Subject: Fire-rated busway, straight 1,250 A section

We fit out towers and hospitals, and we need an enclosed busway that keeps fire pumps and emergency lighting supplied while the building burns. Please design the straight feeder section, with no tap-offs. We expect to take 1,000 a year. Price matters, but after the fire rating: a middle-priced product, not the cheapest.

It carries three phases, a full-size neutral and earth: 1,250 A, up to 1,000 V, 50 Hz, to IEC 61439-6. It must survive 50 kA for one second and keep the circuit alive through 120 minutes of the ISO 834 fire. At full load we allow 400 W lost per section and conductors 70 K above the room. Bare live ends need 8 mm clearance and 14 mm creepage. The joined run must be IP54.

Sections join with our one-bolt kit, so these sizes are fixed. Length over the conductors is 2,600 mm. Each end shows five flat blades, 150 x 6 mm at 18 mm pitch, bare for 65 mm, with earth at one side. The kit needs 12 mm clear on both faces of every blade, and presses on two flat outer faces 107 mm apart. Its earth side has a groove 7 x 24 mm, and a section offered the wrong way round must not go in. Inner joint covers take two M8 bolts 70 mm apart, top and bottom. Outer covers, made to suit your body, need two M6 threads 160 mm apart on each side.

Runs lie on 41 mm strut hangers up to 2 m apart; some sections stand upright in risers. Everything is passed through wall slots 260 mm wide and 330 mm high, and our hoists take 250 kg. Fitters will stand on it, so allow 900 N anywhere on top.

## Design

**What the brief turns into**

- Heat has to get out for decades and be kept out for two hours. That conflict shapes the section.
- 50 kA rms has a first peak of about 2.1 × 50 = 105 kA. For flat bars 150 mm high and close together, the push apart is at most μ0·I²/2h = 1.257e-6 × 105,000² / 0.30 = 46 kN per metre.
- In a fire the shell may run 650 K hotter than the conductors. Steel that hot grows 14e-6 × 650 × 1,045 = 9.5 mm out to the last bolt that ties shell to core.

**Decisions**

1. **Copper bars of the blade's own section, 150 x 6 mm.** With 897 mm² the density is 1.4 A/mm². Resistance is 1.72e-8 × 2.6 / 897e-6 = 50 µΩ, about 65 µΩ hot, so three phases lose 305 W, or about 340 W with AC effects. Aluminium of the same section would lose about 500 W before AC effects, against 400 W allowed, and it melts at 660 °C. Neutral and earth have the same section.

2. **Bars stacked tight, not spaced in air.** Held at the joint's 18 mm pitch all along, the five bars would be 78 mm thick against 46 mm for the stack. The body would grow from 235 to 267 mm and miss the 260 mm slot. The gaps would also be flues in a riser. So the live bars lie at 8 mm pitch, and near each end every bar but L3 steps out, over 28 mm of length, to the 18 mm pitch.

3. **Mineral insulation throughout.** Each live bar is wound with 1 mm of mica tape, giving 2 mm between phases. Mica boards 4 mm thick on the faces and 3 mm on the edges separate the live pack from earthed parts. Felt pads squeezed from 3 to 2 mm over the edge boards take up height tolerance.

4. **An inner steel core does the clamping.** The lining is soft and cannot pass clamp load, so the outer shell cannot hold the bars. Two 4 mm S355 plates are drawn onto the stack by 48 M6 cross bolts, all but the last at each end at 3 N m, about 3 / (0.2 × 0.006) = 2.5 kN each. The channels above and below are 44 mm wide, 2 mm less than the stack, so the plates close on the bars first. In the 100 mm bolt row a fault puts at most 46 × 0.1 / 2 = 2.3 kN on a bolt. That is only 8% below a preload reckoned from assumed friction, so the row's torque is still open too.

5. **One 25 mm layer of aluminium silicate felt on each side, with 12 mm fire board inside the covers.** Packed in place, the lining is 22 to 24 mm thick at the sides and at least 24 mm above and below. A second felt layer all round would make the body 285 x 343 mm, too big for the slot.

6. **Steel spacers across the lining.** Twenty-four side bolts with tube spacers carry the core, earth the shell and let heat out. I estimate 2.7 W/K per metre from bars to shell, about half of it through the spacers. Then 340 / 2.6 / 2.7 = 48 K, plus about 14 K for the shell, gives 62 K. Insulating spacers would roughly double the 48 K and break the 70 K limit. The price is a heat path inwards during a fire.

7. **Room to grow.** The four middle side bolts fix the core lengthwise. The other twenty pass through slots in the core channels that allow 9 mm each way, 0.5 mm too little for the fire, so they must be lengthened. Two alumina anchors key the live bars at mid-length, so they grow both ways. Upright, a 21 kg bar bears on them at 205 N / (2 × 6.2 × 6 mm²) = 2.8 MPa. Their notches leave 756 mm² of copper, or 1.65 A/mm².

8. **Shell of 2.5 mm DC01, with 3 mm covers.** A 900 N foot, 100 mm square, on the 110 mm between the cover's supports gives 450 × (55 − 25) = 13,500 N·mm on 150 mm³, or 90 MPa. The usual minimum yield is 140 MPa, and where people stand, 1.5 against yield is usual, which allows 93 MPa. Covers of 2.5 mm like the rest would save 4 kg, but see 13,500 / 104 = 130 MPa. A 4 mm shell would add about 25 kg and pass the 250 kg limit.

9. **Ends that cannot be joined with the phases crossed.** Steel guards give the 107 mm faces and the 12 mm gaps. A 6 x 20 mm key inside each earth-side guard enters the kit's groove; turned round, it butts on the L1 insulator. Alumina separators hold the spread bars apart if the copper softens. The tape runs 4 mm past them to lengthen creepage.

10. **Three barriers at each end.** Silicone is poured round the bars in the guards' window, sponge blocks fill the sides, and moulded silicone seals close the space above and below the core. Sealant fills the long seams.

**Making 1,000 a year**

- Covers, side channels, stiffeners, brackets, guards, lugs, core channels and end blocks: laser and press brake. This volume does not justify dies for parts over 2 m long. Parts are welded before the fire coating, and earthing spots are masked.
- Core plates: turret punched from flat galvanised sheet and left unpainted, because the earth bar bonds to one of them.
- Bars: drawn round-edged copper, sawn, offset on a bender (all but L3), milled, then tinned by an outside plater. Bends are on the flat only, all at one radius.
- Tape: machine wound, so the notches need rounded corners.
- Separators and anchors: dry-pressed alumina. End seals: compression moulded. Boards and felt: plain strips. Spacers: sawn steel tube, zinc plated.
- Bought: M6 fasteners throughout, conical washers and silica braid for the earth bar's edges.

**Assembly, from the earth side outwards**

1. Screw the earth bar to the front core plate; add braid and a mica board.
2. Stack N, L3, L2 and L1 with their separators.
3. Add anchors, edge mica, pads and the second board; bolt the channels to the front plate.
4. Fit the back plate and tighten the clamp bolts.
5. Fit lugs and guards, pour the windows, then add fillers, end seals and side felt.
6. Bolt on the side channels through the spacers.
7. Close the bottom, then the top; fit the brackets. Test insulation, phase order and earth continuity.

**Check against the brief**

| Target | Verdict |
|---|---|
| Joint interfaces, 2,600 mm length | Met: five blades at 18 mm, 65 mm bare, guards 107 mm overall, gaps of 12 mm except at the keys, which stand in the kit's groove; lugs with M8 holes 70 mm apart, brackets with M6 weld nuts 160 mm apart |
| Refuses wrong way round | Met by the keys; turned end for end and upside down at once, a section still fits, with its phases in order |
| Slot 260 x 330 mm | Met: 235 mm over brackets, 293 mm over bolts |
| 250 kg | Met: 230 kg, which leaves 20 kg for the riser bracket |
| 400 W | Met by calculation: about 340 W |
| 70 K | To be tested: 62 K estimated, a few more where the plates lift |
| 8 mm clearance | Met: 12 mm |
| 14 mm creepage | Met: 20 mm between live bars, 1 + 4 + 11 = 16 mm from N to earth |
| 50 kA, 1 s | Not met until the clamp bolts' torque is settled, then to be tested: heating at the notches is only about 30 K, but the last clamp bolts, with the overhang beyond them, see at least 2.5 kN, all of their preload; they need more than 3 N m, to be worked out with the overhang's leverage and the plates' bending |
| 120 minutes of fire | Not met until the core channels' slots are lengthened, then to be tested: bars estimated at 550 °C with no current flowing; the load's own heat has to be added first |
| IP54 joined | To be tested with the joint covers |
| 900 N on top | To be tested: 90 MPa in the middle of the cover is within 140 / 1.5 = 93 MPa, but too close for an assumed foot size; a foot there and one on the edge are to be tested |
| 41 mm strut hangers | Met by calculation, except at the joints: at least 80 mm flat between bolt heads, but hangers must miss the bolts; on a 2 m span, weight and a fitter give 870 × 2² / 8 + 900 × 2 / 4 = 885 N m, or 6 MPa in the covers against 93 MPa; a joint within the span is to be tested with the kit |
| Upright in risers | Bars met cold by calculation, 2.8 MPa on the anchors against soft copper's yield of about 50 MPa, but to be tested hot; body not met, as nothing fixes it to the riser: it needs a bracket, bolted to the shell after the wall slot, to be worked out, with the four side bolts that carry the core, for 230 kg on steel weakened by two hours of fire |
| 1,000 V | To be tested: 2 mm of mica between phases |
| IEC 61439-6 | Not shown until its full design verification is done |
| Middle price | Not costed |

**Trade-offs I accept**

- The clamp plates bear near the bars' edges and lift about 1 mm in the middle, which costs some cooling.
- There are no lifting eyes. The section is lifted in web slings at the outer stiffeners, never by its lugs. Upright, slings can slip, so the riser bracket must also carry an eye for the hoist.
- A section that has been through a fire is replaced.

**Still to be done**

The model below is drawn without these changes. The first and third hold up its release, the second its use in risers.

1. Settle the torque of all clamp bolts, then test at 50 kA.
2. Design the riser support and its hoisting point.
3. Lengthen the core channels' slots, and the plates' bays with them.

design.py (build123d, millimetres) builds the pieces and their assembly, and ends with product, the parts list, where each made piece names the folder of its shop programs. Its other words: joins: how the copies of a body hold; order: each copy with the way it comes from, and how far; part_of: the larger machine; in_place: wound, tied or threaded where it sits; carries: the load of its use; yearly: how many are made in a year; spec: the ratings, loads, sizes and flows of such a product; tools: tool points with their payload.

FILE: design.py
"""Fire-resistant busway, straight five-wire feeder section, 1250 A."""
from collections import namedtuple
from math import copysign

from build123d import *


LENGTH = 2600  # over the bar ends
PLAY = 1  # where a cut piece lies between bends
STANDING = Align.CENTER, Align.MIN

# Shell
SHELL = SHELL_T, SHELL_R = 2.5, 2.5  # sheet and inside bend radius
COVER = COVER_T, COVER_R = 3, 3  # heavier, as fitters stand on it
BODY_L, BODY_W, BODY_H = 2240, 235, 276
SIDE_L, SIDE_H, SIDE_FLANGE = BODY_L - 2 * SHELL_T, BODY_H - 2 * COVER_T, 36
COVER_L, COVER_W, LIP = SIDE_L - PLAY, 185, 17
CORNER_RELIEF, CORNER_SEAM = 5.5, 0.25  # the corners are welded shut and dressed; the beads are not drawn
STIFFENER_W, STIFFENER_D, STIFFENER_H = 40, 32, SIDE_H - 2 * SHELL_T - PLAY
STIFFENER_CLIP = 3  # clears the channel's bend radius
STIFFENER_X = (-850, 50, 850)
BRACKET_W, BRACKET_LEG = 67, 65
BRACKET_HOLE_Z, BRACKET_NUT_X = 80, 48

# Bars and their insulation
BAR_T, BAR_H, BAR_EDGE_R, BAR_BEND_R = 6, 150, 2, 12
BLADE_PITCH, BARE = 18, 65
BEVEL_L, BEVEL_T = 6, 2  # leads a blade into the joint
FAN_FROM, FAN_TO = 1180, 1208
WRAP_T = 1  # ten layers of mica tape
SIDE_MICA_T, EDGE_MICA_T = 4, 3
PAD_T, PAD_ROOM = 3, 2  # soft pads take up the tolerance of the stack's height
STACK_PITCH = BAR_T + 2 * WRAP_T
LIVE_W, LIVE_Y = 4 * STACK_PITCH, STACK_PITCH / 2  # the four taped bars and their middle
STACK_BACK = LIVE_Y + LIVE_W / 2 + SIDE_MICA_T
STACK_FRONT = LIVE_Y - LIVE_W / 2 - SIDE_MICA_T - BAR_T
SPREAD = BLADE_PITCH - STACK_PITCH
EARTH_Y = STACK_FRONT + BAR_T / 2
EARTH_SPREAD = 2 * BLADE_PITCH + EARTH_Y
SEPARATOR_L, SEPARATOR_H, SEPARATOR_LIP, SEPARATOR_X = 18, 156, 2, 1222  # lips catch the bars' edges
CEMENT = 0.2  # on each face of a separator

# Two anchors key the live bars to the core at mid-length, so that they grow freely both ways
NOTCH_L, NOTCH_D, NOTCH_R = 40, 12, 4  # deburred, and taped over like the rest of the bar
NOTCH_MOUTH_R, RUN_OUT = 2, 0.2  # the rounding runs out just clear of the bar's edge
ANCHOR_ROOM = NOTCH_L - 2 * WRAP_T
PEG_HOLE, PEG_H, ANCHOR_CHAMFER = 14, 4, 1.5

# Core casing: cross bolts draw two plates onto the stack, over channels that are 2 narrower than it
CORE = CORE_T, CORE_R = 2, 3
CORE_H = BAR_H + 2 * (WRAP_T + EDGE_MICA_T + PAD_ROOM)
CHANNEL_W, CHANNEL_H = -2 * STACK_FRONT, 30
PLATE_T, PLATE_H, PLATE_R = 4, 208, 4

# Lining: only the side bolts and their spacers cross it; these earth the shell and shed half the heat of service
LINING_L, LINING_W = 2200, 100
BLANKET_T, FIRE_BOARD_T = 25, 12
SPACER_D, SPACER_WALL = 14, 3
SHELL_SPACER_L, CHANNEL_SPACER_L = (LINING_W - CHANNEL_W) / 2, CHANNEL_W - 2 * CORE_T
FIRE_GROWTH = 9  # of each half of the shell, 650 K hotter than the core

# Ends
GUARD = GUARD_T, GUARD_R = 2.5, 4
TIP_R = 2  # on corners that hands meet
GUARD_L, GUARD_H, GUARD_SEAM = 142, 240, 0.5
GUARD_SPAN = 6 * BLADE_PITCH - BAR_T + 2 * GUARD_T  # six equal gaps; the joint's pressure plates bear outside the guards
GUARD_X = LENGTH / 2 - GUARD_L
# A key inside each earth-side guard enters a groove 7 x 24 in the joint; turned round, it butts on the L1 insulator
KEY_L, KEY_T, KEY_H, KEY_X = 30, 6, 20, 1280
CORE_L = 2 * GUARD_X - PLAY
WINDOW_W, WINDOW_H = 48, 157
LUG_L, LUG_H, LUG_R = 28, 34, 5
LUG_HOLE, LUG_HOLE_X, LUG_HOLE_Y = 8.4, 15, 35  # lug M8, for the inner joint covers' bolts
SEAL_L, SEAL_H = 24, (SIDE_H - CORE_H) / 2
SEAL_WALL, SEAL_LIP, BEAD_W, BEAD_H = 4, 3, 4, 1  # the shell squeezes wall and bead 20% onto the end block
CHANNEL_L = LINING_L + 2 * SEAL_LIP
BLOCK_L, BLOCK_W = GUARD_X - CORE_T - CHANNEL_L / 2, LINING_W - 2 * SEAL_WALL
BLOCK_H, BLOCK_LEG = SEAL_H - SEAL_WALL, 33

# Fasteners, all M6
THREAD, HOLE, HEX_AF, FLANGE_D, FLANGE_T, HEAD_H, NUT_H = 6, 6.6, 10, 14.2, 1.1, 6.6, 6
SCREW_HEAD, WASHER_T = 13.44, 1.5  # ISO 10642 and DIN 6796
SUNK = 0.3  # keeps the earth screws' heads off the mica
COUNTERSINK = SCREW_HEAD + 2 * SUNK
WELD_NUT_H = 5  # DIN 928
PITCH = 200
ROW_X = [PITCH * i for i in range(-5, 6)]
COVER_END_X, SIDE_END_X = 1095, 1045
COVER_BOLT_X = [-COVER_END_X, *ROW_X, COVER_END_X]
SIDE_BOLT_X = [-SIDE_END_X, *[x + PITCH / 2 for x in ROW_X[:-1]], SIDE_END_X]
COVER_BOLT_Y, SIDE_BOLT_Z, STUD_Z = 70, 100, 102
SLIDING_X = [x for x in SIDE_BOLT_X if abs(x) > PITCH]  # in slots; the middle side bolts fix the core
SLOT_L = HOLE + 2 * FIRE_GROWTH
BAY_L, BAY_Z = SPACER_D + 2 * (FIRE_GROWTH + PLAY), SIDE_BOLT_Z - SPACER_D / 2 - PLAY  # the plates clear the spacers
CLAMP_Z, CLAMP_ROW, END_CLAMPS = 94, range(-950, 951, 100), (1015, 1080)
CLAMP_X = [*CLAMP_ROW, *END_CLAMPS, *[-x for x in END_CLAMPS]]
BOND_X = (-980, 0, 980)  # here earth bar and channels are bolted to the front plate
EARTH_Z, EARTH_SLOT_L = 50, 12  # the outer earth screws lie in slots, so that the warm bar grows both ways


def both(size):
    return -size, size


def folded(sheet, *corners):
    """Section of a bent sheet, from the corners of its outside taken anticlockwise."""
    thickness, radius = sheet
    with BuildSketch() as section:
        with BuildLine():
            FilletPolyline(*corners, radius=radius + thickness)
            offset(amount=thickness, side=Side.LEFT)
        make_face()
    return section.sketch


def channel(sheet, width, depth):
    """U section with its back on the sketch's x axis."""
    return folded(sheet, (-width / 2, depth), (-width / 2, 0), (width / 2, 0), (width / 2, depth))


def make_cover():
    with BuildPart() as cover:
        with BuildSketch(Plane.YZ):
            add(channel(COVER, COVER_W, LIP))
        extrude(amount=COVER_L / 2, both=True)
        with Locations([(x, y) for x in COVER_BOLT_X for y in both(COVER_BOLT_Y)]):
            Hole(HOLE / 2)
    return cover.part


def make_side_channel():
    with BuildPart() as side:
        with BuildSketch(Plane.YZ):
            add(channel(SHELL, SIDE_H, SIDE_FLANGE))
        extrude(amount=SIDE_L / 2 - CORNER_RELIEF, both=True)
        with BuildSketch(Plane.XZ):  # end flanges
            add(channel(SHELL, SIDE_L, SIDE_FLANGE))
        extrude(amount=SIDE_H / 2 - CORNER_RELIEF, both=True)
        with BuildSketch(Plane.XY.offset(CORNER_RELIEF)):  # the flanges meet edge to edge
            Rectangle(SIDE_L, SIDE_H - 2 * (SHELL_T + CORNER_SEAM))
            Rectangle(SIDE_L - 2 * (SHELL_T + CORNER_SEAM), SIDE_H)
            Rectangle(SIDE_L - 2 * SHELL_T, SIDE_H - 2 * SHELL_T, mode=Mode.SUBTRACT)
        extrude(amount=SIDE_FLANGE - CORNER_RELIEF)
        with Locations([(x, y) for x in SIDE_BOLT_X for y in both(SIDE_BOLT_Z)]):  # upper row
            Hole(HOLE / 2)
        with Locations(Plane.XZ), Locations([(x, COVER_BOLT_Y - LINING_W / 2) for x in COVER_BOLT_X]):
            Hole(HOLE / 2)
        with Locations(Plane.YZ), Locations([(y, COVER_BOLT_Y - LINING_W / 2) for y in both(BRACKET_HOLE_Z)]):
            Hole(HOLE / 2)
    return side.part


def make_stiffener():
    with BuildPart() as stiffener:
        with BuildSketch(Plane.YZ):
            add(channel(SHELL, STIFFENER_W, STIFFENER_D))
        extrude(amount=STIFFENER_H / 2, both=True)
        chamfer(stiffener.edges().filter_by(Axis.Y).group_by(Axis.Z)[-1], STIFFENER_CLIP)
    return stiffener.part


def make_end_bracket():
    with BuildPart() as bracket:
        with BuildSketch():
            add(folded(SHELL, (0, -BRACKET_W), (0, 0), (-BRACKET_LEG, 0)))
        extrude(amount=BODY_H / 2, both=True)
        fillet(bracket.edges().filter_by(Axis.Y).group_by(Axis.X)[0], TIP_R)
        with Locations(Plane.YZ), Locations([(COVER_BOLT_Y - BODY_W / 2, z) for z in both(BRACKET_HOLE_Z)]):
            Hole(HOLE / 2)
        with Locations(Plane.XZ), Locations([(-BRACKET_NUT_X, z) for z in both(BRACKET_HOLE_Z)]):
            Hole(HOLE / 2)  # over the M6 weld nuts for the outer joint covers
    return bracket.part


def make_core_side():
    with BuildPart() as side:
        with BuildSketch() as outline:
            Rectangle(LINING_L, PLATE_H)
            with Locations([(x, 0) for x in SIDE_BOLT_X]), GridLocations(0, PLATE_H, 1, 2):
                RectangleRounded(BAY_L, PLATE_H - 2 * BAY_Z, PLATE_R, mode=Mode.SUBTRACT)
            Rectangle(CORE_L, CORE_H - PLAY)
            fillet([v for v in outline.vertices() if abs(v.X) < CHANNEL_L / 2 and abs(v.Y) < CORE_H / 2], PLATE_R)
            with Locations([(x, y) for x in BOND_X if x for y in both(EARTH_Z)]):
                SlotOverall(EARTH_SLOT_L, HOLE, mode=Mode.SUBTRACT)
        extrude(amount=PLATE_T)
        with Locations([(x, y) for x in (*CLAMP_X, *BOND_X) for y in both(CLAMP_Z)], [(0, y) for y in both(EARTH_Z)]):
            Hole(HOLE / 2)
    return side.part


def make_core_channel():
    with BuildPart() as trough:
        with BuildSketch(Plane.YZ):
            add(channel(CORE, CHANNEL_W, CHANNEL_H))
        extrude(amount=CHANNEL_L / 2, both=True)
        with Locations(Plane.XZ), Locations([(x, CLAMP_Z - CORE_H / 2) for x in (*CLAMP_X, *BOND_X)]):
            Hole(HOLE / 2)
        with BuildSketch(Plane.XZ), Locations((0, SIDE_BOLT_Z - CORE_H / 2)):
            with Locations([(x, 0) for x in SIDE_BOLT_X if x not in SLIDING_X]):
                Circle(HOLE / 2)
            with Locations([(x, 0) for x in SLIDING_X]):
                SlotOverall(SLOT_L, HOLE)
        extrude(amount=CHANNEL_W, both=True, mode=Mode.SUBTRACT)
        with Locations((0, LIVE_Y)):
            Hole(PEG_HOLE / 2)
    return trough.part


def make_end_block():
    with BuildPart() as block:  # the tall leg shuts the shell's end, the short one carries the lug and guards
        with BuildSketch(Plane.XZ):
            add(folded(CORE, (0, BLOCK_H), (0, 0), (BLOCK_L, 0), (BLOCK_L, BLOCK_LEG)))
        extrude(amount=BLOCK_W / 2, both=True)
        with Locations(Plane.YZ.offset(BLOCK_L)), Locations([(y, STUD_Z - CORE_H / 2) for y in both(LUG_HOLE_Y)]):
            Hole(THREAD / 2, CORE_T)
    return block.part


def make_spacer(length):
    with BuildPart() as spacer:
        Cylinder(SPACER_D / 2, length, rotation=(90, 0, 0))
        with Locations(Plane.XZ):
            Hole(SPACER_D / 2 - SPACER_WALL)
    return spacer.part


def make_guard():
    with BuildPart() as guard:
        with BuildSketch():
            add(folded(GUARD, (GUARD_L, GUARD_SPAN / 2), (0, GUARD_SPAN / 2), (0, GUARD_SEAM / 2)))
        extrude(amount=GUARD_H / 2, both=True)
        fillet(guard.edges().filter_by(Axis.Y).group_by(Axis.X)[-1], TIP_R)
        with BuildSketch(Plane.YZ):
            RectangleRounded(WINDOW_W, WINDOW_H, CORE_T)
            with Locations([(LUG_HOLE_Y, z) for z in both(STUD_Z)]):
                Circle(HOLE / 2)
        extrude(amount=GUARD_T, mode=Mode.SUBTRACT)
    return guard.part


def make_lug():
    with BuildPart() as lug:
        with BuildSketch(Plane.XZ):
            add(folded(CORE, (0, -LUG_H), (0, 0), (-LUG_L, 0)))
        extrude(amount=GUARD_SPAN / 2, both=True)
        fillet(lug.edges().filter_by(Axis.Z).group_by(Axis.X)[0], LUG_R)
        with Locations([(-LUG_HOLE_X, y) for y in both(LUG_HOLE_Y)]):
            Hole(LUG_HOLE / 2)
        with Locations(Plane.YZ), Locations([(y, STUD_Z - GUARD_H / 2) for y in both(LUG_HOLE_Y)]):
            Hole(HOLE / 2)
    return lug.part


def bar_path(spread, length):
    """Centre line of a bar whose two ends step out by spread."""
    with BuildLine() as path:
        if spread:
            FilletPolyline((-length / 2, spread), (-FAN_TO, spread), (-FAN_FROM, 0),
                           (FAN_FROM, 0), (FAN_TO, spread), (length / 2, spread), radius=BAR_BEND_R)
        else:
            Line((-length / 2, 0), (length / 2, 0))
    return path.wire()


def make_bar(spread):
    with BuildPart() as bar:
        with BuildSketch(Plane.YZ.offset(-LENGTH / 2)), Locations((spread, 0)):
            RectangleRounded(BAR_T, BAR_H, BAR_EDGE_R)
        sweep(path=bar_path(spread, LENGTH))
        with BuildSketch(Plane((0, spread, 0))):
            Polygon((LENGTH / 2, BAR_T / 2), (LENGTH / 2 - BEVEL_L, BAR_T / 2), (LENGTH / 2, BAR_T / 2 - BEVEL_T), align=None)
            mirror(about=Plane.XZ)
            mirror(about=Plane.YZ)
        extrude(amount=BAR_H, both=True, mode=Mode.SUBTRACT)
    return bar.part


def notches(tape):
    """What the two anchors' notches take out of a bar that is taped so thick."""
    edge = BAR_H / 2 + tape
    with BuildSketch() as cut:
        with Locations((0, edge)):
            RectangleRounded(NOTCH_L - 2 * tape, 2 * NOTCH_D, NOTCH_R - tape)
        with Locations((0, edge + RUN_OUT)):
            Rectangle(2 * NOTCH_L, NOTCH_L, align=STANDING)
        fillet([v for v in cut.vertices() if abs(v.X) < NOTCH_L and abs(v.Y - edge) < PLAY], NOTCH_MOUTH_R + tape)
        mirror(about=Plane.XZ)
    return cut.sketch


def make_live_bar(spread=0):
    with BuildPart() as bar:
        add(make_bar(spread))
        with BuildSketch(Plane.XZ):
            add(notches(0))
        extrude(amount=STACK_PITCH, both=True, mode=Mode.SUBTRACT)
    return bar.part


def make_wrap(spread=0):
    with BuildPart() as wrap:
        with BuildSketch(Plane.YZ.offset(BARE - LENGTH / 2)), Locations((spread, 0)):
            RectangleRounded(STACK_PITCH, BAR_H + 2 * WRAP_T, BAR_EDGE_R + WRAP_T)
        sweep(path=bar_path(spread, LENGTH - 2 * BARE))
        with BuildSketch(Plane.XZ):
            add(notches(WRAP_T))
        extrude(amount=STACK_PITCH, both=True, mode=Mode.SUBTRACT)
        add(make_live_bar(spread), mode=Mode.SUBTRACT)
    return wrap.part


def make_earth_bar():
    with BuildPart() as bar:
        add(make_bar(EARTH_SPREAD))
        with Locations(Plane.XZ.offset(BAR_T / 2)), Locations([(x, z) for x in BOND_X for z in both(EARTH_Z)]):
            CounterSinkHole(HOLE / 2, COUNTERSINK / 2, counter_sink_angle=90)
    return bar.part


def make_anchor():
    with BuildPart() as anchor:
        with BuildSketch():
            Rectangle(ANCHOR_ROOM - PLAY, LIVE_W - PLAY)
        extrude(amount=PLAY - PAD_ROOM - EDGE_MICA_T - NOTCH_D)
        chamfer(anchor.edges().group_by(Axis.Z)[0], ANCHOR_CHAMFER)
        Cylinder((PEG_HOLE - PLAY / 2) / 2, PEG_H, align=None)
    return anchor.part


def strip(length, width, height):
    with BuildPart() as board:
        Box(length, width, height)
    return board.part


def make_side_mica():
    return strip(CORE_L, CORE_H - PLAY, SIDE_MICA_T)


def make_edge_mica():
    return strip((CORE_L - ANCHOR_ROOM) / 2, LIVE_W - PLAY, EDGE_MICA_T)


def make_edge_pad():
    return strip((CORE_L - ANCHOR_ROOM) / 2, LIVE_W - PLAY, PAD_T)


def make_fire_board():
    return strip(LINING_L, LINING_W - PLAY, FIRE_BOARD_T)


def make_packing():
    return strip(CORE_L, BAR_T, (CORE_H - BAR_H) / 2)  # shuts the flues along the earth bar's edges


# Soft blanket, drawn as cut: the shell packs it round the core's edges, spacers and nuts
def make_fibre_slab():
    return strip(LINING_L, LINING_W, BLANKET_T)


def make_side_blanket():
    return strip(LINING_L, 2 * SIDE_BOLT_Z, BLANKET_T)


def make_end_filler():
    return strip((CORE_L - LINING_L) / 2, BLANKET_T, CORE_H + PLAY)


def make_polarising_key():
    return strip(KEY_L, KEY_T, KEY_H)


def make_separator():
    web = SPREAD / 2 - CEMENT
    with BuildPart() as separator:
        with BuildSketch(Plane.YZ):
            Polygon((0, 0), (web, 0), (web, BAR_H / 2), (web + SEPARATOR_LIP, BAR_H / 2 + SEPARATOR_LIP),
                    (web + SEPARATOR_LIP, SEPARATOR_H / 2), (0, SEPARATOR_H / 2), align=None)
            mirror(about=Plane.XZ)
            mirror(about=Plane.YZ)
        extrude(amount=SEPARATOR_L / 2, both=True)
    return separator.part


def seal_body():
    with BuildPart() as body:
        with BuildSketch(Plane.YZ):
            Rectangle(LINING_W, SEAL_H, align=STANDING)
        extrude(amount=SEAL_L)
        with BuildSketch(Plane.YZ.offset(SEAL_LIP + CORE_T / 2)):
            Rectangle(LINING_W + 2 * BEAD_H, SEAL_H + BEAD_H, align=STANDING)
        extrude(amount=BEAD_W / 2, both=True)
    return body.part


def make_end_seal():
    with BuildPart() as seal:  # a cap over the end block's tall leg, with a lip that hooks behind it
        add(seal_body())
        with BuildSketch(Plane.YZ.offset(SEAL_LIP)):
            Rectangle(BLOCK_W, BLOCK_H, align=STANDING)
        extrude(amount=SEAL_L - SEAL_LIP - SEAL_WALL, mode=Mode.SUBTRACT)
        with BuildSketch(Plane.YZ):
            Rectangle(BLOCK_W - 2 * SEAL_LIP, BLOCK_H - SEAL_LIP, align=STANDING)
        extrude(amount=SEAL_LIP, mode=Mode.SUBTRACT)
        with BuildSketch(Plane.YZ.offset(SEAL_L)):
            Rectangle(BLOCK_W, CORE_T, align=STANDING)
        extrude(amount=-SEAL_WALL, mode=Mode.SUBTRACT)
    return seal.part


def make_potting():
    with BuildPart() as potting:  # fills the guards' window round the bars
        with BuildSketch(Plane.YZ):
            RectangleRounded(WINDOW_W, WINDOW_H, CORE_T)
            with Locations((LIVE_Y, 0)):  # it also runs into the cusps between the wraps
                RectangleRounded(LIVE_W, BAR_H + 2 * WRAP_T, BAR_EDGE_R + WRAP_T, mode=Mode.SUBTRACT)
            with Locations((EARTH_Y, 0)):
                RectangleRounded(BAR_T, BAR_H, BAR_EDGE_R, mode=Mode.SUBTRACT)
        extrude(amount=GUARD_T + PLAY / 2)
    return potting.part


def flanged_hexagon(height):
    with BuildPart() as head:  # the locking teeth under the flange are left out
        with BuildSketch():
            RegularPolygon(HEX_AF / 2, 6, major_radius=False)
        extrude(amount=height)
        Cone(HEX_AF / 2 + height, 0.95 * HEX_AF / 2, height, align=None, mode=Mode.INTERSECT)
        Cylinder(FLANGE_D / 2, FLANGE_T, align=None)
    return head.part


def make_bolt(length):
    with BuildPart() as bolt:
        add(flanged_hexagon(HEAD_H))
        with Locations((0, 0, -length / 2)):
            Cylinder(THREAD / 2, length)
    return bolt.part


def make_hexagon_bolt(length, head=4):
    with BuildPart() as bolt:
        with BuildSketch():
            RegularPolygon(HEX_AF / 2, 6, major_radius=False)
        extrude(amount=head)
        with Locations((0, 0, -length / 2)):
            Cylinder(THREAD / 2, length)
    return bolt.part


def make_flange_nut():
    with BuildPart() as nut:
        add(flanged_hexagon(NUT_H))
        Hole(THREAD / 2)
    return nut.part


def make_weld_nut():
    with BuildPart() as nut:
        with BuildSketch():
            Rectangle(HEX_AF, HEX_AF)
        extrude(amount=WELD_NUT_H)
        Hole(THREAD / 2)
    return nut.part


def make_stud(length=20):
    with BuildPart() as stud:
        Cylinder(THREAD / 2, length, align=None)
    return stud.part


def make_earth_screw(length=20):
    with BuildPart() as screw:
        with BuildSketch(Plane.XZ):
            Polygon((0, 0), (0, -length), (THREAD / 2, -length), (THREAD / 2, (THREAD - SCREW_HEAD) / 2),
                    (SCREW_HEAD / 2, 0), align=None)
        revolve()
    return screw.part


def make_conical_washer(outside=14, bore=6.4):
    with BuildPart() as washer:  # drawn flat
        Cylinder(outside / 2, WASHER_T, align=None)
        Hole(bore / 2)
    return washer.part


def make_earth_nut(height=5.2):
    with BuildPart() as nut:
        with BuildSketch():
            RegularPolygon(HEX_AF / 2, 6, major_radius=False)
        extrude(amount=height)
        Hole(THREAD / 2)
    return nut.part


# Places, from the middle of the stack
AXIS_Z = BODY_H / 2 + HEAD_H
MID = Pos(0, 0, AXIS_Z)
HALVES = [MID, MID * Rot(X=180)]  # top and bottom, or back and front
ENDS = [MID, MID * Rot(Z=180)]  # right and left
CORNERS = [end * Rot(X=turn) for end in ENDS for turn in (0, 180)]
FLIPS = [MID, MID * Rot(Y=180)]  # top and bottom, or right and left, with the earth side still in front

# A seat is the face under a nut: its place, the way it looks and the length that it grips.
Seat = namedtuple("Seat", "at way grip")
UP, DOWN, BACK, FRONT, RIGHT, LEFT = (0, 0, 1), (0, 0, -1), (0, 1, 0), (0, -1, 0), (1, 0, 0), (-1, 0, 0)
SIDEWAYS, UPRIGHT = (0, 80, 0), (0, 0, 80)
TOP_SEATS, BOTTOM_SEATS = ([Seat((x, y, z), UP, COVER_T + SHELL_T) for y in both(COVER_BOLT_Y) for x in COVER_BOLT_X]
                           for z in (BODY_H / 2, COVER_T + SHELL_T - BODY_H / 2))
SIDE_SEATS = [Seat((x, -LINING_W / 2 - SHELL_T, z), FRONT, LINING_W + 2 * SHELL_T + WASHER_T)
              for z in both(SIDE_BOLT_Z) for x in SIDE_BOLT_X]
CLAMP_SEATS = [Seat((x, STACK_FRONT - PLATE_T, z), FRONT, STACK_BACK - STACK_FRONT + 2 * PLATE_T + WASHER_T)
               for z in both(CLAMP_Z) for x in CLAMP_X]
BOND_SEATS = [Seat((x, STACK_FRONT + CORE_T, z), BACK, PLATE_T + CORE_T) for z in both(CLAMP_Z) for x in BOND_X]
EARTH_SEATS = [Seat((x, STACK_FRONT - PLATE_T, z), FRONT, PLATE_T + BAR_T - SUNK) for z in both(EARTH_Z) for x in BOND_X]
BRACKET_SEATS = [Seat((s * BODY_L / 2, y, z), (s, 0, 0), 2 * SHELL_T)
                 for s in both(1) for y in both(COVER_BOLT_Y) for z in both(BRACKET_HOLE_Z)]
STUD_SEATS = [Seat((s * (GUARD_X + GUARD_T), y, z), (s, 0, 0), GUARD_T + 2 * CORE_T)
              for s in (1, -1) for z in (STUD_Z, -STUD_Z) for y in both(LUG_HOLE_Y)]
SEATS = {"Stud": STUD_SEATS, "Short bolt": TOP_SEATS + BOND_SEATS, "Long bolt": BOTTOM_SEATS + BRACKET_SEATS,
         "Clamp bolt": CLAMP_SEATS, "Side bolt": SIDE_SEATS}
SEATS |= {"Flange nut": sum(SEATS.values(), []), "Earth screw": EARTH_SEATS, "Earth nut": EARTH_SEATS,
          "Conical washer": CLAMP_SEATS + SIDE_SEATS + EARTH_SEATS}


def on(seat, lift=0):
    return MID * Plane(seat.at, z_dir=seat.way).location * Pos(0, 0, lift)


def behind(seat):
    return on(seat, -seat.grip) * Rot(X=180)


if __name__ == "__main__":
    cover, side_channel, stiffener, bracket = make_cover(), make_side_channel(), make_stiffener(), make_end_bracket()
    core_side, core_channel, block, guard, lug = make_core_side(), make_core_channel(), make_end_block(), make_guard(), make_lug()
    inner_bar, inner_wrap, separator, anchor = make_live_bar(SPREAD), make_wrap(SPREAD), make_separator(), make_anchor()
    side_mica, edge_mica, pad, packing = make_side_mica(), make_edge_mica(), make_edge_pad(), make_packing()
    blanket, slab, fire_board = make_side_blanket(), make_fibre_slab(), make_fire_board()
    seal, filler, potting, key = make_end_seal(), make_end_filler(), make_potting(), make_polarising_key()
    shell_spacer, channel_spacer = make_spacer(SHELL_SPACER_L), make_spacer(CHANNEL_SPACER_L)
    short_bolt, long_bolt, clamp_bolt, side_bolt = make_bolt(16), make_bolt(20), make_hexagon_bolt(65), make_hexagon_bolt(120)
    nut, stud, weld_nut, washer = make_flange_nut(), make_stud(), make_weld_nut(), make_conical_washer()
    earth_screw, earth_nut = make_earth_screw(), make_earth_nut()
    assembly = Compound(children=[
        *[h * Pos(0, 0, BODY_H / 2) * Rot(X=180) * cover for h in HALVES],  # Cover
        *[h * Pos(0, LINING_W / 2) * Rot(X=-90) * side_channel for h in HALVES],  # Side channel
        *[e * Pos(x, -LINING_W / 2 - SHELL_T - STIFFENER_D) * Rot(-90, 0, 90) * stiffener
          for e in reversed(ENDS) for x in STIFFENER_X],  # Stiffener
        *[c * Pos(BODY_L / 2, BODY_W / 2) * bracket for c in CORNERS],  # End bracket
        *[c * Pos(BODY_L / 2 - BRACKET_NUT_X, BODY_W / 2 - SHELL_T, z) * Rot(X=90) * weld_nut
          for c in CORNERS for z in both(BRACKET_HOLE_Z)],  # Weld nut
        *[MID * Pos(0, y) * Rot(X=90) * core_side for y in (STACK_BACK + PLATE_T, STACK_FRONT)],  # Core side
        *[f * Pos(0, 0, CORE_H / 2) * core_channel for f in FLIPS],  # Core channel
        *[c * Pos(CHANNEL_L / 2, 0, CORE_H / 2) * block for c in CORNERS],  # End block
        *[MID * Pos(x, y, z) * shell_spacer for y in both((LINING_W + CHANNEL_W) / 4)
          for z in both(SIDE_BOLT_Z) for x in SIDE_BOLT_X],  # Shell spacer
        *[MID * Pos(x, 0, z) * channel_spacer for z in both(SIDE_BOLT_Z) for x in SIDE_BOLT_X],  # Channel spacer
        *[c * Pos(GUARD_X, 0) * guard for c in CORNERS],  # Guard
        *[f * Pos(KEY_X, GUARD_T + (KEY_T - GUARD_SPAN) / 2) * key for f in FLIPS],  # Polarising key
        *[c * Pos(GUARD_X, 0, GUARD_H / 2) * lug for c in CORNERS[::2]],  # Earth lug
        *[c * Pos(GUARD_X, 0, GUARD_H / 2) * lug for c in CORNERS[1::2]],  # Lower lug
        MID * Pos(0, 2 * STACK_PITCH) * make_live_bar(2 * SPREAD),  # Outer bar-1
        MID * Pos(0, 2 * STACK_PITCH) * make_wrap(2 * SPREAD),  # Outer wrap-1
        *[h * Pos(0, STACK_PITCH) * inner_bar for h in HALVES],  # Inner bar
        *[h * Pos(0, STACK_PITCH) * inner_wrap for h in HALVES],  # Inner wrap
        MID * make_live_bar(),  # Centre bar-1
        MID * make_wrap(),  # Centre wrap-1
        MID * Pos(0, EARTH_Y) * Rot(X=180) * make_earth_bar(),  # Earth bar-1
        *[f * Pos(0, LIVE_Y, CORE_H / 2) * anchor for f in FLIPS],  # Anchor
        *[MID * Pos(x, (gap - 1.5) * BLADE_PITCH) * separator for gap in range(4) for x in both(SEPARATOR_X)],  # Separator
        *[MID * Pos(0, LIVE_Y - y) * Rot(X=90) * side_mica for y in both((LIVE_W + SIDE_MICA_T) / 2)],  # Side mica
        *[f * Pos(x, LIVE_Y, (CORE_H - EDGE_MICA_T) / 2 - PAD_ROOM) * edge_mica
          for f in FLIPS for x in both((CORE_L + ANCHOR_ROOM) / 4)],  # Edge mica
        *[f * Pos(x, LIVE_Y, (CORE_H + PAD_T) / 2 - PAD_ROOM) * pad
          for f in FLIPS for x in both((CORE_L + ANCHOR_ROOM) / 4)],  # Edge pad
        *[f * Pos(0, EARTH_Y, (CORE_H + BAR_H) / 4) * packing for f in FLIPS],  # Packing
        *[h * Pos(0, (LINING_W - BLANKET_T) / 2) * Rot(X=90) * blanket for h in HALVES],  # Side blanket
        *[h * Pos(0, 0, (SIDE_H - BLANKET_T) / 2 - FIRE_BOARD_T) * slab for h in HALVES],  # Fibre slab
        *[h * Pos(0, 0, (SIDE_H - FIRE_BOARD_T) / 2) * fire_board for h in HALVES],  # Fire board
        *[c * Pos(LINING_L / 2, 0, CORE_H / 2) * seal for c in CORNERS],  # End seal
        *[h * Pos(x, (LINING_W - BLANKET_T) / 2) * filler for h in HALVES for x in both((CORE_L + LINING_L) / 4)],  # End filler
        *[f * Pos(CORE_L / 2, 0) * potting for f in FLIPS],  # Potting
        *[on(s, -s.grip) * stud for s in STUD_SEATS],  # Stud
        *[behind(s) * short_bolt for s in SEATS["Short bolt"]],  # Short bolt
        *[behind(s) * long_bolt for s in SEATS["Long bolt"]],  # Long bolt
        *[behind(s) * clamp_bolt for s in CLAMP_SEATS],  # Clamp bolt
        *[behind(s) * side_bolt for s in SIDE_SEATS],  # Side bolt
        *[on(s) * nut for s in SEATS["Flange nut"]],  # Flange nut
        *[on(s, -s.grip) * washer for s in CLAMP_SEATS + SIDE_SEATS],  # Conical washer
        *[on(s) * washer for s in EARTH_SEATS],  # Conical washer
        *[behind(s) * earth_screw for s in EARTH_SEATS],  # Earth screw
        *[on(s, WASHER_T) * earth_nut for s in EARTH_SEATS],  # Earth nut
    ])


def made(material, finish, *names):
    return {n: {"folder": n.lower().replace(" ", "_"), "material": material, "finish": finish} for n in names}


def threaded(name, male, to):
    return {"bought": name, "material": "bolt steel 23MnB4", "finish": "zinc steel",
            "threads": [{"male": male, "d": THREAD, "pitch": 1, "from": [0, 0, 0], "to": [0, 0, to]}]}


def some(name, first, last):
    return [f"{name}-{n}" for n in range(first, last + 1)]


def put(way, *copies, travel=80):
    return {"put": list(copies), "from": way, "travel": travel}


def fit(name, seats, travel=25, across=(0, 0, 0)):
    """Steps that bring fasteners across to their axes and along these: from behind if travel is negative."""
    steps = {}
    for seat in seats:
        path = [tuple(travel * c for c in seat.way), tuple(map(copysign, across, seat.at))]
        steps.setdefault(tuple(filter(any, path)), []).append(f"{name}-{SEATS[name].index(seat) + 1}")
    return [{"put": copies, "path": path} for path, copies in steps.items()]


def group(name, first, *steps):
    return {"group": name, "steps": [{"put": [first]}, *steps]}


RED, TIN = "#9e2b2a paint", "tin"
MICA, FIBRE = "#b4b0aa plastic", "#b5aeab plastic"
POLES = {"N": "Inner {}-2", "L3": "Centre {}-1", "L2": "Inner {}-1", "L1": "Outer {}-1"}  # front to back
WRAPS = [pole.format("wrap") for pole in POLES.values()]
CORNER_WAYS = (1, 1), (1, -1), (-1, -1), (-1, 1)

product = {
    "name": "Fire-resistant busway section",
    "yearly": 1000,
    "part_of": "busway run",
    "pieces": {
        **made("steel DC01", RED, "Cover", "Side channel", "Stiffener", "End bracket", "Lower lug"),
        **made("structural steel S355", RED, "Core channel", "End block", "Guard"),
        **made("mild steel S235", RED, "Polarising key"),
        **made("mild steel S235", "zinc steel", "Shell spacer", "Channel spacer"),
        **made("steel DC01", "zinc steel", "Earth lug"),
        **made("structural steel S355", "zinc steel", "Core side"),
        **made("copper ETP", TIN, "Outer bar", "Inner bar", "Centre bar", "Earth bar"),
        **made("insulation winding", MICA, "Outer wrap", "Inner wrap", "Centre wrap"),
        **made("mica sheet", MICA, "Side mica", "Edge mica"),
        **made("felt", FIBRE, "Side blanket", "Fibre slab", "Edge pad"),
        **made("ceramic fibre board", FIBRE, "Fire board"),
        **made("ceramic Al2O3", "white ceramic", "Separator", "Anchor"),
        **made("silicone", "black rubber", "End seal", "Potting"),  # grades that turn to ceramic in a fire
        **made("foam", FIBRE, "End filler"),
        "Packing": {"bought": "square braided silica-fibre packing 6 x 6", "material": "fabric", "finish": "white fabric", "grams": 70},
        "Weld nut": {**threaded("DIN 928 square weld nut M6", False, WELD_NUT_H), "material": "cold-heading steel C10C", "finish": RED},
        "Stud": {"bought": "STUD M6x20"},
        "Short bolt": threaded("DIN 6921 serrated flange bolt M6x16, 8.8", True, -16),
        "Long bolt": threaded("DIN 6921 serrated flange bolt M6x20, 8.8", True, -20),
        "Clamp bolt": {"bought": "ISO4017 M6x65", "finish": "zinc steel"},
        "Side bolt": {"bought": "ISO4017 M6x120", "finish": "zinc steel"},
        "Flange nut": threaded("DIN 6923 serrated flange nut M6", False, NUT_H),
        "Earth screw": {"bought": "ISO10642 M6x20", "finish": "zinc steel"},
        "Conical washer": {"bought": "DIN 6796 conical washer M6", "material": "spring steel", "finish": "zinc steel"},
        "Earth nut": {"bought": "ISO4032 M6"},
    },
    "joins": [
        *[[f"Stiffener-{i + 1}", f"Side channel-{i // 3 + 1}", "weld"] for i in range(6)],  # MIG stitches
        *[[f"Weld nut-{i + 1}", f"End bracket-{i // 2 + 1}", "weld"] for i in range(8)],  # projection welds
        *[[f"End block-{i + 1}", f"Core channel-{i % 2 + 1}", "weld"] for i in range(4)],  # MIG, all round the channel
        *[[f"Polarising key-{n}", f"Guard-{n + 1}", "weld"] for n in (1, 2)],  # MIG, along both long edges
        # The studs are self-clinching; their flush ribbed heads are not drawn
        *[[f"Stud-{i + 1}", f"End block-{i // 2 + 1}", "press"] for i in range(8)],
        *[[pole.format("wrap"), pole.format("bar"), "glue"] for pole in POLES.values()],  # silicone varnish
        # Elastic adhesive fills the stack's faces; clamp bolts and anchors carry the loads.
        *[[a, b, "glue"] for a, b in zip(["Side mica-2", *WRAPS], [*WRAPS, "Side mica-1"])],
        *[[separator, wrap, "glue"] for i, wrap in enumerate(WRAPS)
          for separator in some("Separator", 1, 8)[2 * i:2 * i + 4]],  # fire cement
        *[[f"Fire board-{n}", f"Cover-{n}", "glue"] for n in (1, 2)],  # fire cement
        # Waterproof sealant in the long seams and round the end fillers; the bolts carry the load
        *[[f"Cover-{n}", f"Side channel-{m}", "glue"] for n in (1, 2) for m in (1, 2)],
        *[[f"End filler-{i + 1}", f"{wall}-{i // 2 + 1}", "glue"] for i in range(4) for wall in ("Core side", "Side channel")],
        *[[f"Potting-{i // 2 + 1}", f"Guard-{i + 1}", "glue"] for i in range(4)],  # it cures in place
    ],
    "order": [
        group("back side", "Side channel-1", put(BACK, *some("Stiffener", 1, 3)), *fit("Conical washer", SIDE_SEATS, -50),
              *fit("Side bolt", SIDE_SEATS, -170), put(FRONT, *some("Shell spacer", 25, 48), travel=130)),
        group("front side", "Side channel-2", put(FRONT, *some("Stiffener", 4, 6))),
        *[group(f"bracket {n}", f"End bracket-{n}", put(way, f"Weld nut-{2 * n - 1}", f"Weld nut-{2 * n}"))
          for n, way in enumerate((FRONT, BACK, BACK, FRONT), 1)],
        *[group(f"keyed guard {n}", f"Guard-{n + 1}", put(BACK, f"Polarising key-{n}")) for n in (1, 2)],
        *[group(f"block {i + 1}", f"End block-{i + 1}", *fit("Stud", STUD_SEATS[2 * i:2 * i + 2], -25, UPRIGHT)) for i in range(4)],
        *[group(f"channel {n}", f"Core channel-{n}", put(RIGHT, f"@block {n}"), put(LEFT, f"@block {n + 2}")) for n in (1, 2)],
        *[group(name, pole.format("bar"), {"put": [pole.format("wrap")], "in_place": "wound"}) for name, pole in POLES.items()],
        group("top cover", "Cover-1", put(DOWN, "Fire board-1")),
        group("bottom cover", "Cover-2", put(UP, "Fire board-2")),
        {"put": ["Core side-2"]}, put(BACK, "Earth bar-1"), *fit("Earth screw", EARTH_SEATS, -25),
        *fit("Conical washer", EARTH_SEATS), *fit("Earth nut", EARTH_SEATS),
        put(BACK, "Packing-1", "Packing-2"), put(BACK, "Side mica-2"),
        *[step for i, name in enumerate(POLES)
          for step in (put(BACK, *some("Separator", 2 * i + 1, 2 * i + 2)), put(BACK, f"@{name}"))],
        put(BACK, "Anchor-1", "Anchor-2"), put(BACK, *some("Edge mica", 1, 4)), put(BACK, *some("Edge pad", 1, 4)),
        put(BACK, "Side mica-1"), put(UP, "@channel 1"), put(DOWN, "@channel 2"),
        *fit("Short bolt", BOND_SEATS, -25), *fit("Flange nut", BOND_SEATS, 15, UPRIGHT),
        put(BACK, "Core side-1"),
        *fit("Conical washer", CLAMP_SEATS, -25), *fit("Clamp bolt", CLAMP_SEATS, -80), *fit("Flange nut", CLAMP_SEATS),
        *[{"put": [f"{lug}-{n}"], "path": [(20 * x, 0, 0), (0, 0, 80 * z)]}
          for lug, z in (("Earth lug", 1), ("Lower lug", -1)) for n, x in ((1, 1), (2, -1))],
        *[{"put": [guard], "path": [(17 * x, 0, 0), (0, 80 * y, 0)]}
          for guard, (x, y) in zip(("Guard-1", "@keyed guard 1", "@keyed guard 2", "Guard-4"), CORNER_WAYS)],
        *fit("Flange nut", STUD_SEATS, 25, UPRIGHT),
        {"put": ["Potting-1", "Potting-2"], "in_place": "poured"},
        put(BACK, "End filler-1", "End filler-2"), put(FRONT, "End filler-3", "End filler-4"),
        put(UP, "End seal-1", "End seal-3"), put(DOWN, "End seal-2", "End seal-4"),
        put(BACK, "Side blanket-1"), put(FRONT, "Side blanket-2"),
        put(DOWN, *some("Channel spacer", 1, 12)), put(UP, *some("Channel spacer", 13, 24)),
        put(BACK, "@back side", travel=150), put(FRONT, *some("Shell spacer", 1, 24)),
        put(FRONT, "@front side"), *fit("Flange nut", SIDE_SEATS, 50),
        put(DOWN, "Fibre slab-2"), put(DOWN, "@bottom cover"),
        *fit("Long bolt", BOTTOM_SEATS, -25), *fit("Flange nut", BOTTOM_SEATS, 25, SIDEWAYS),
        put(UP, "Fibre slab-1"), put(UP, "@top cover"),
        *fit("Short bolt", TOP_SEATS, -35, SIDEWAYS), *fit("Flange nut", TOP_SEATS),
        *[{"put": [f"@bracket {n}"], "path": [(3 * x, 0, 0), (0, 80 * y, 0)]} for n, (x, y) in enumerate(CORNER_WAYS, 1)],
        *fit("Long bolt", BRACKET_SEATS, -100, SIDEWAYS), *fit("Flange nut", BRACKET_SEATS),
    ],
    "carries": [{"on": ["Cover-1"], "newtons": 900}],  # the 90 kg that IEC 61439-6 adds for heavy loads
    "spec": {
        "volts": 1000, "amps": 1250, "hz": 50, "ka": 50, "bil_kv": 8, "watts_lost": 340, "cooling": "AN",
        "ip": 54,  # of the joined run: alone, the section has bare bar ends that the joint kits cover
        "size": [LENGTH, BODY_W, None], "grams": 230000,
        "mates": [*[[f"{lug}-{n}", "lug M8"] for lug in ("Earth lug", "Lower lug") for n in (1, 2)],
                  ["Polarising key-1", "busway joint key 6x20"],
                  ["Centre bar-1", "busway joint blades 150x6 at 18"]],
        # The joint bolts belong to the joint kits; with both kits off, web slings at the outer stiffeners lift it
        "swap": {"pull": UP, "grip": "Cover-2", "release": "joint bolts", "live": False, "tools": True},
    },
}
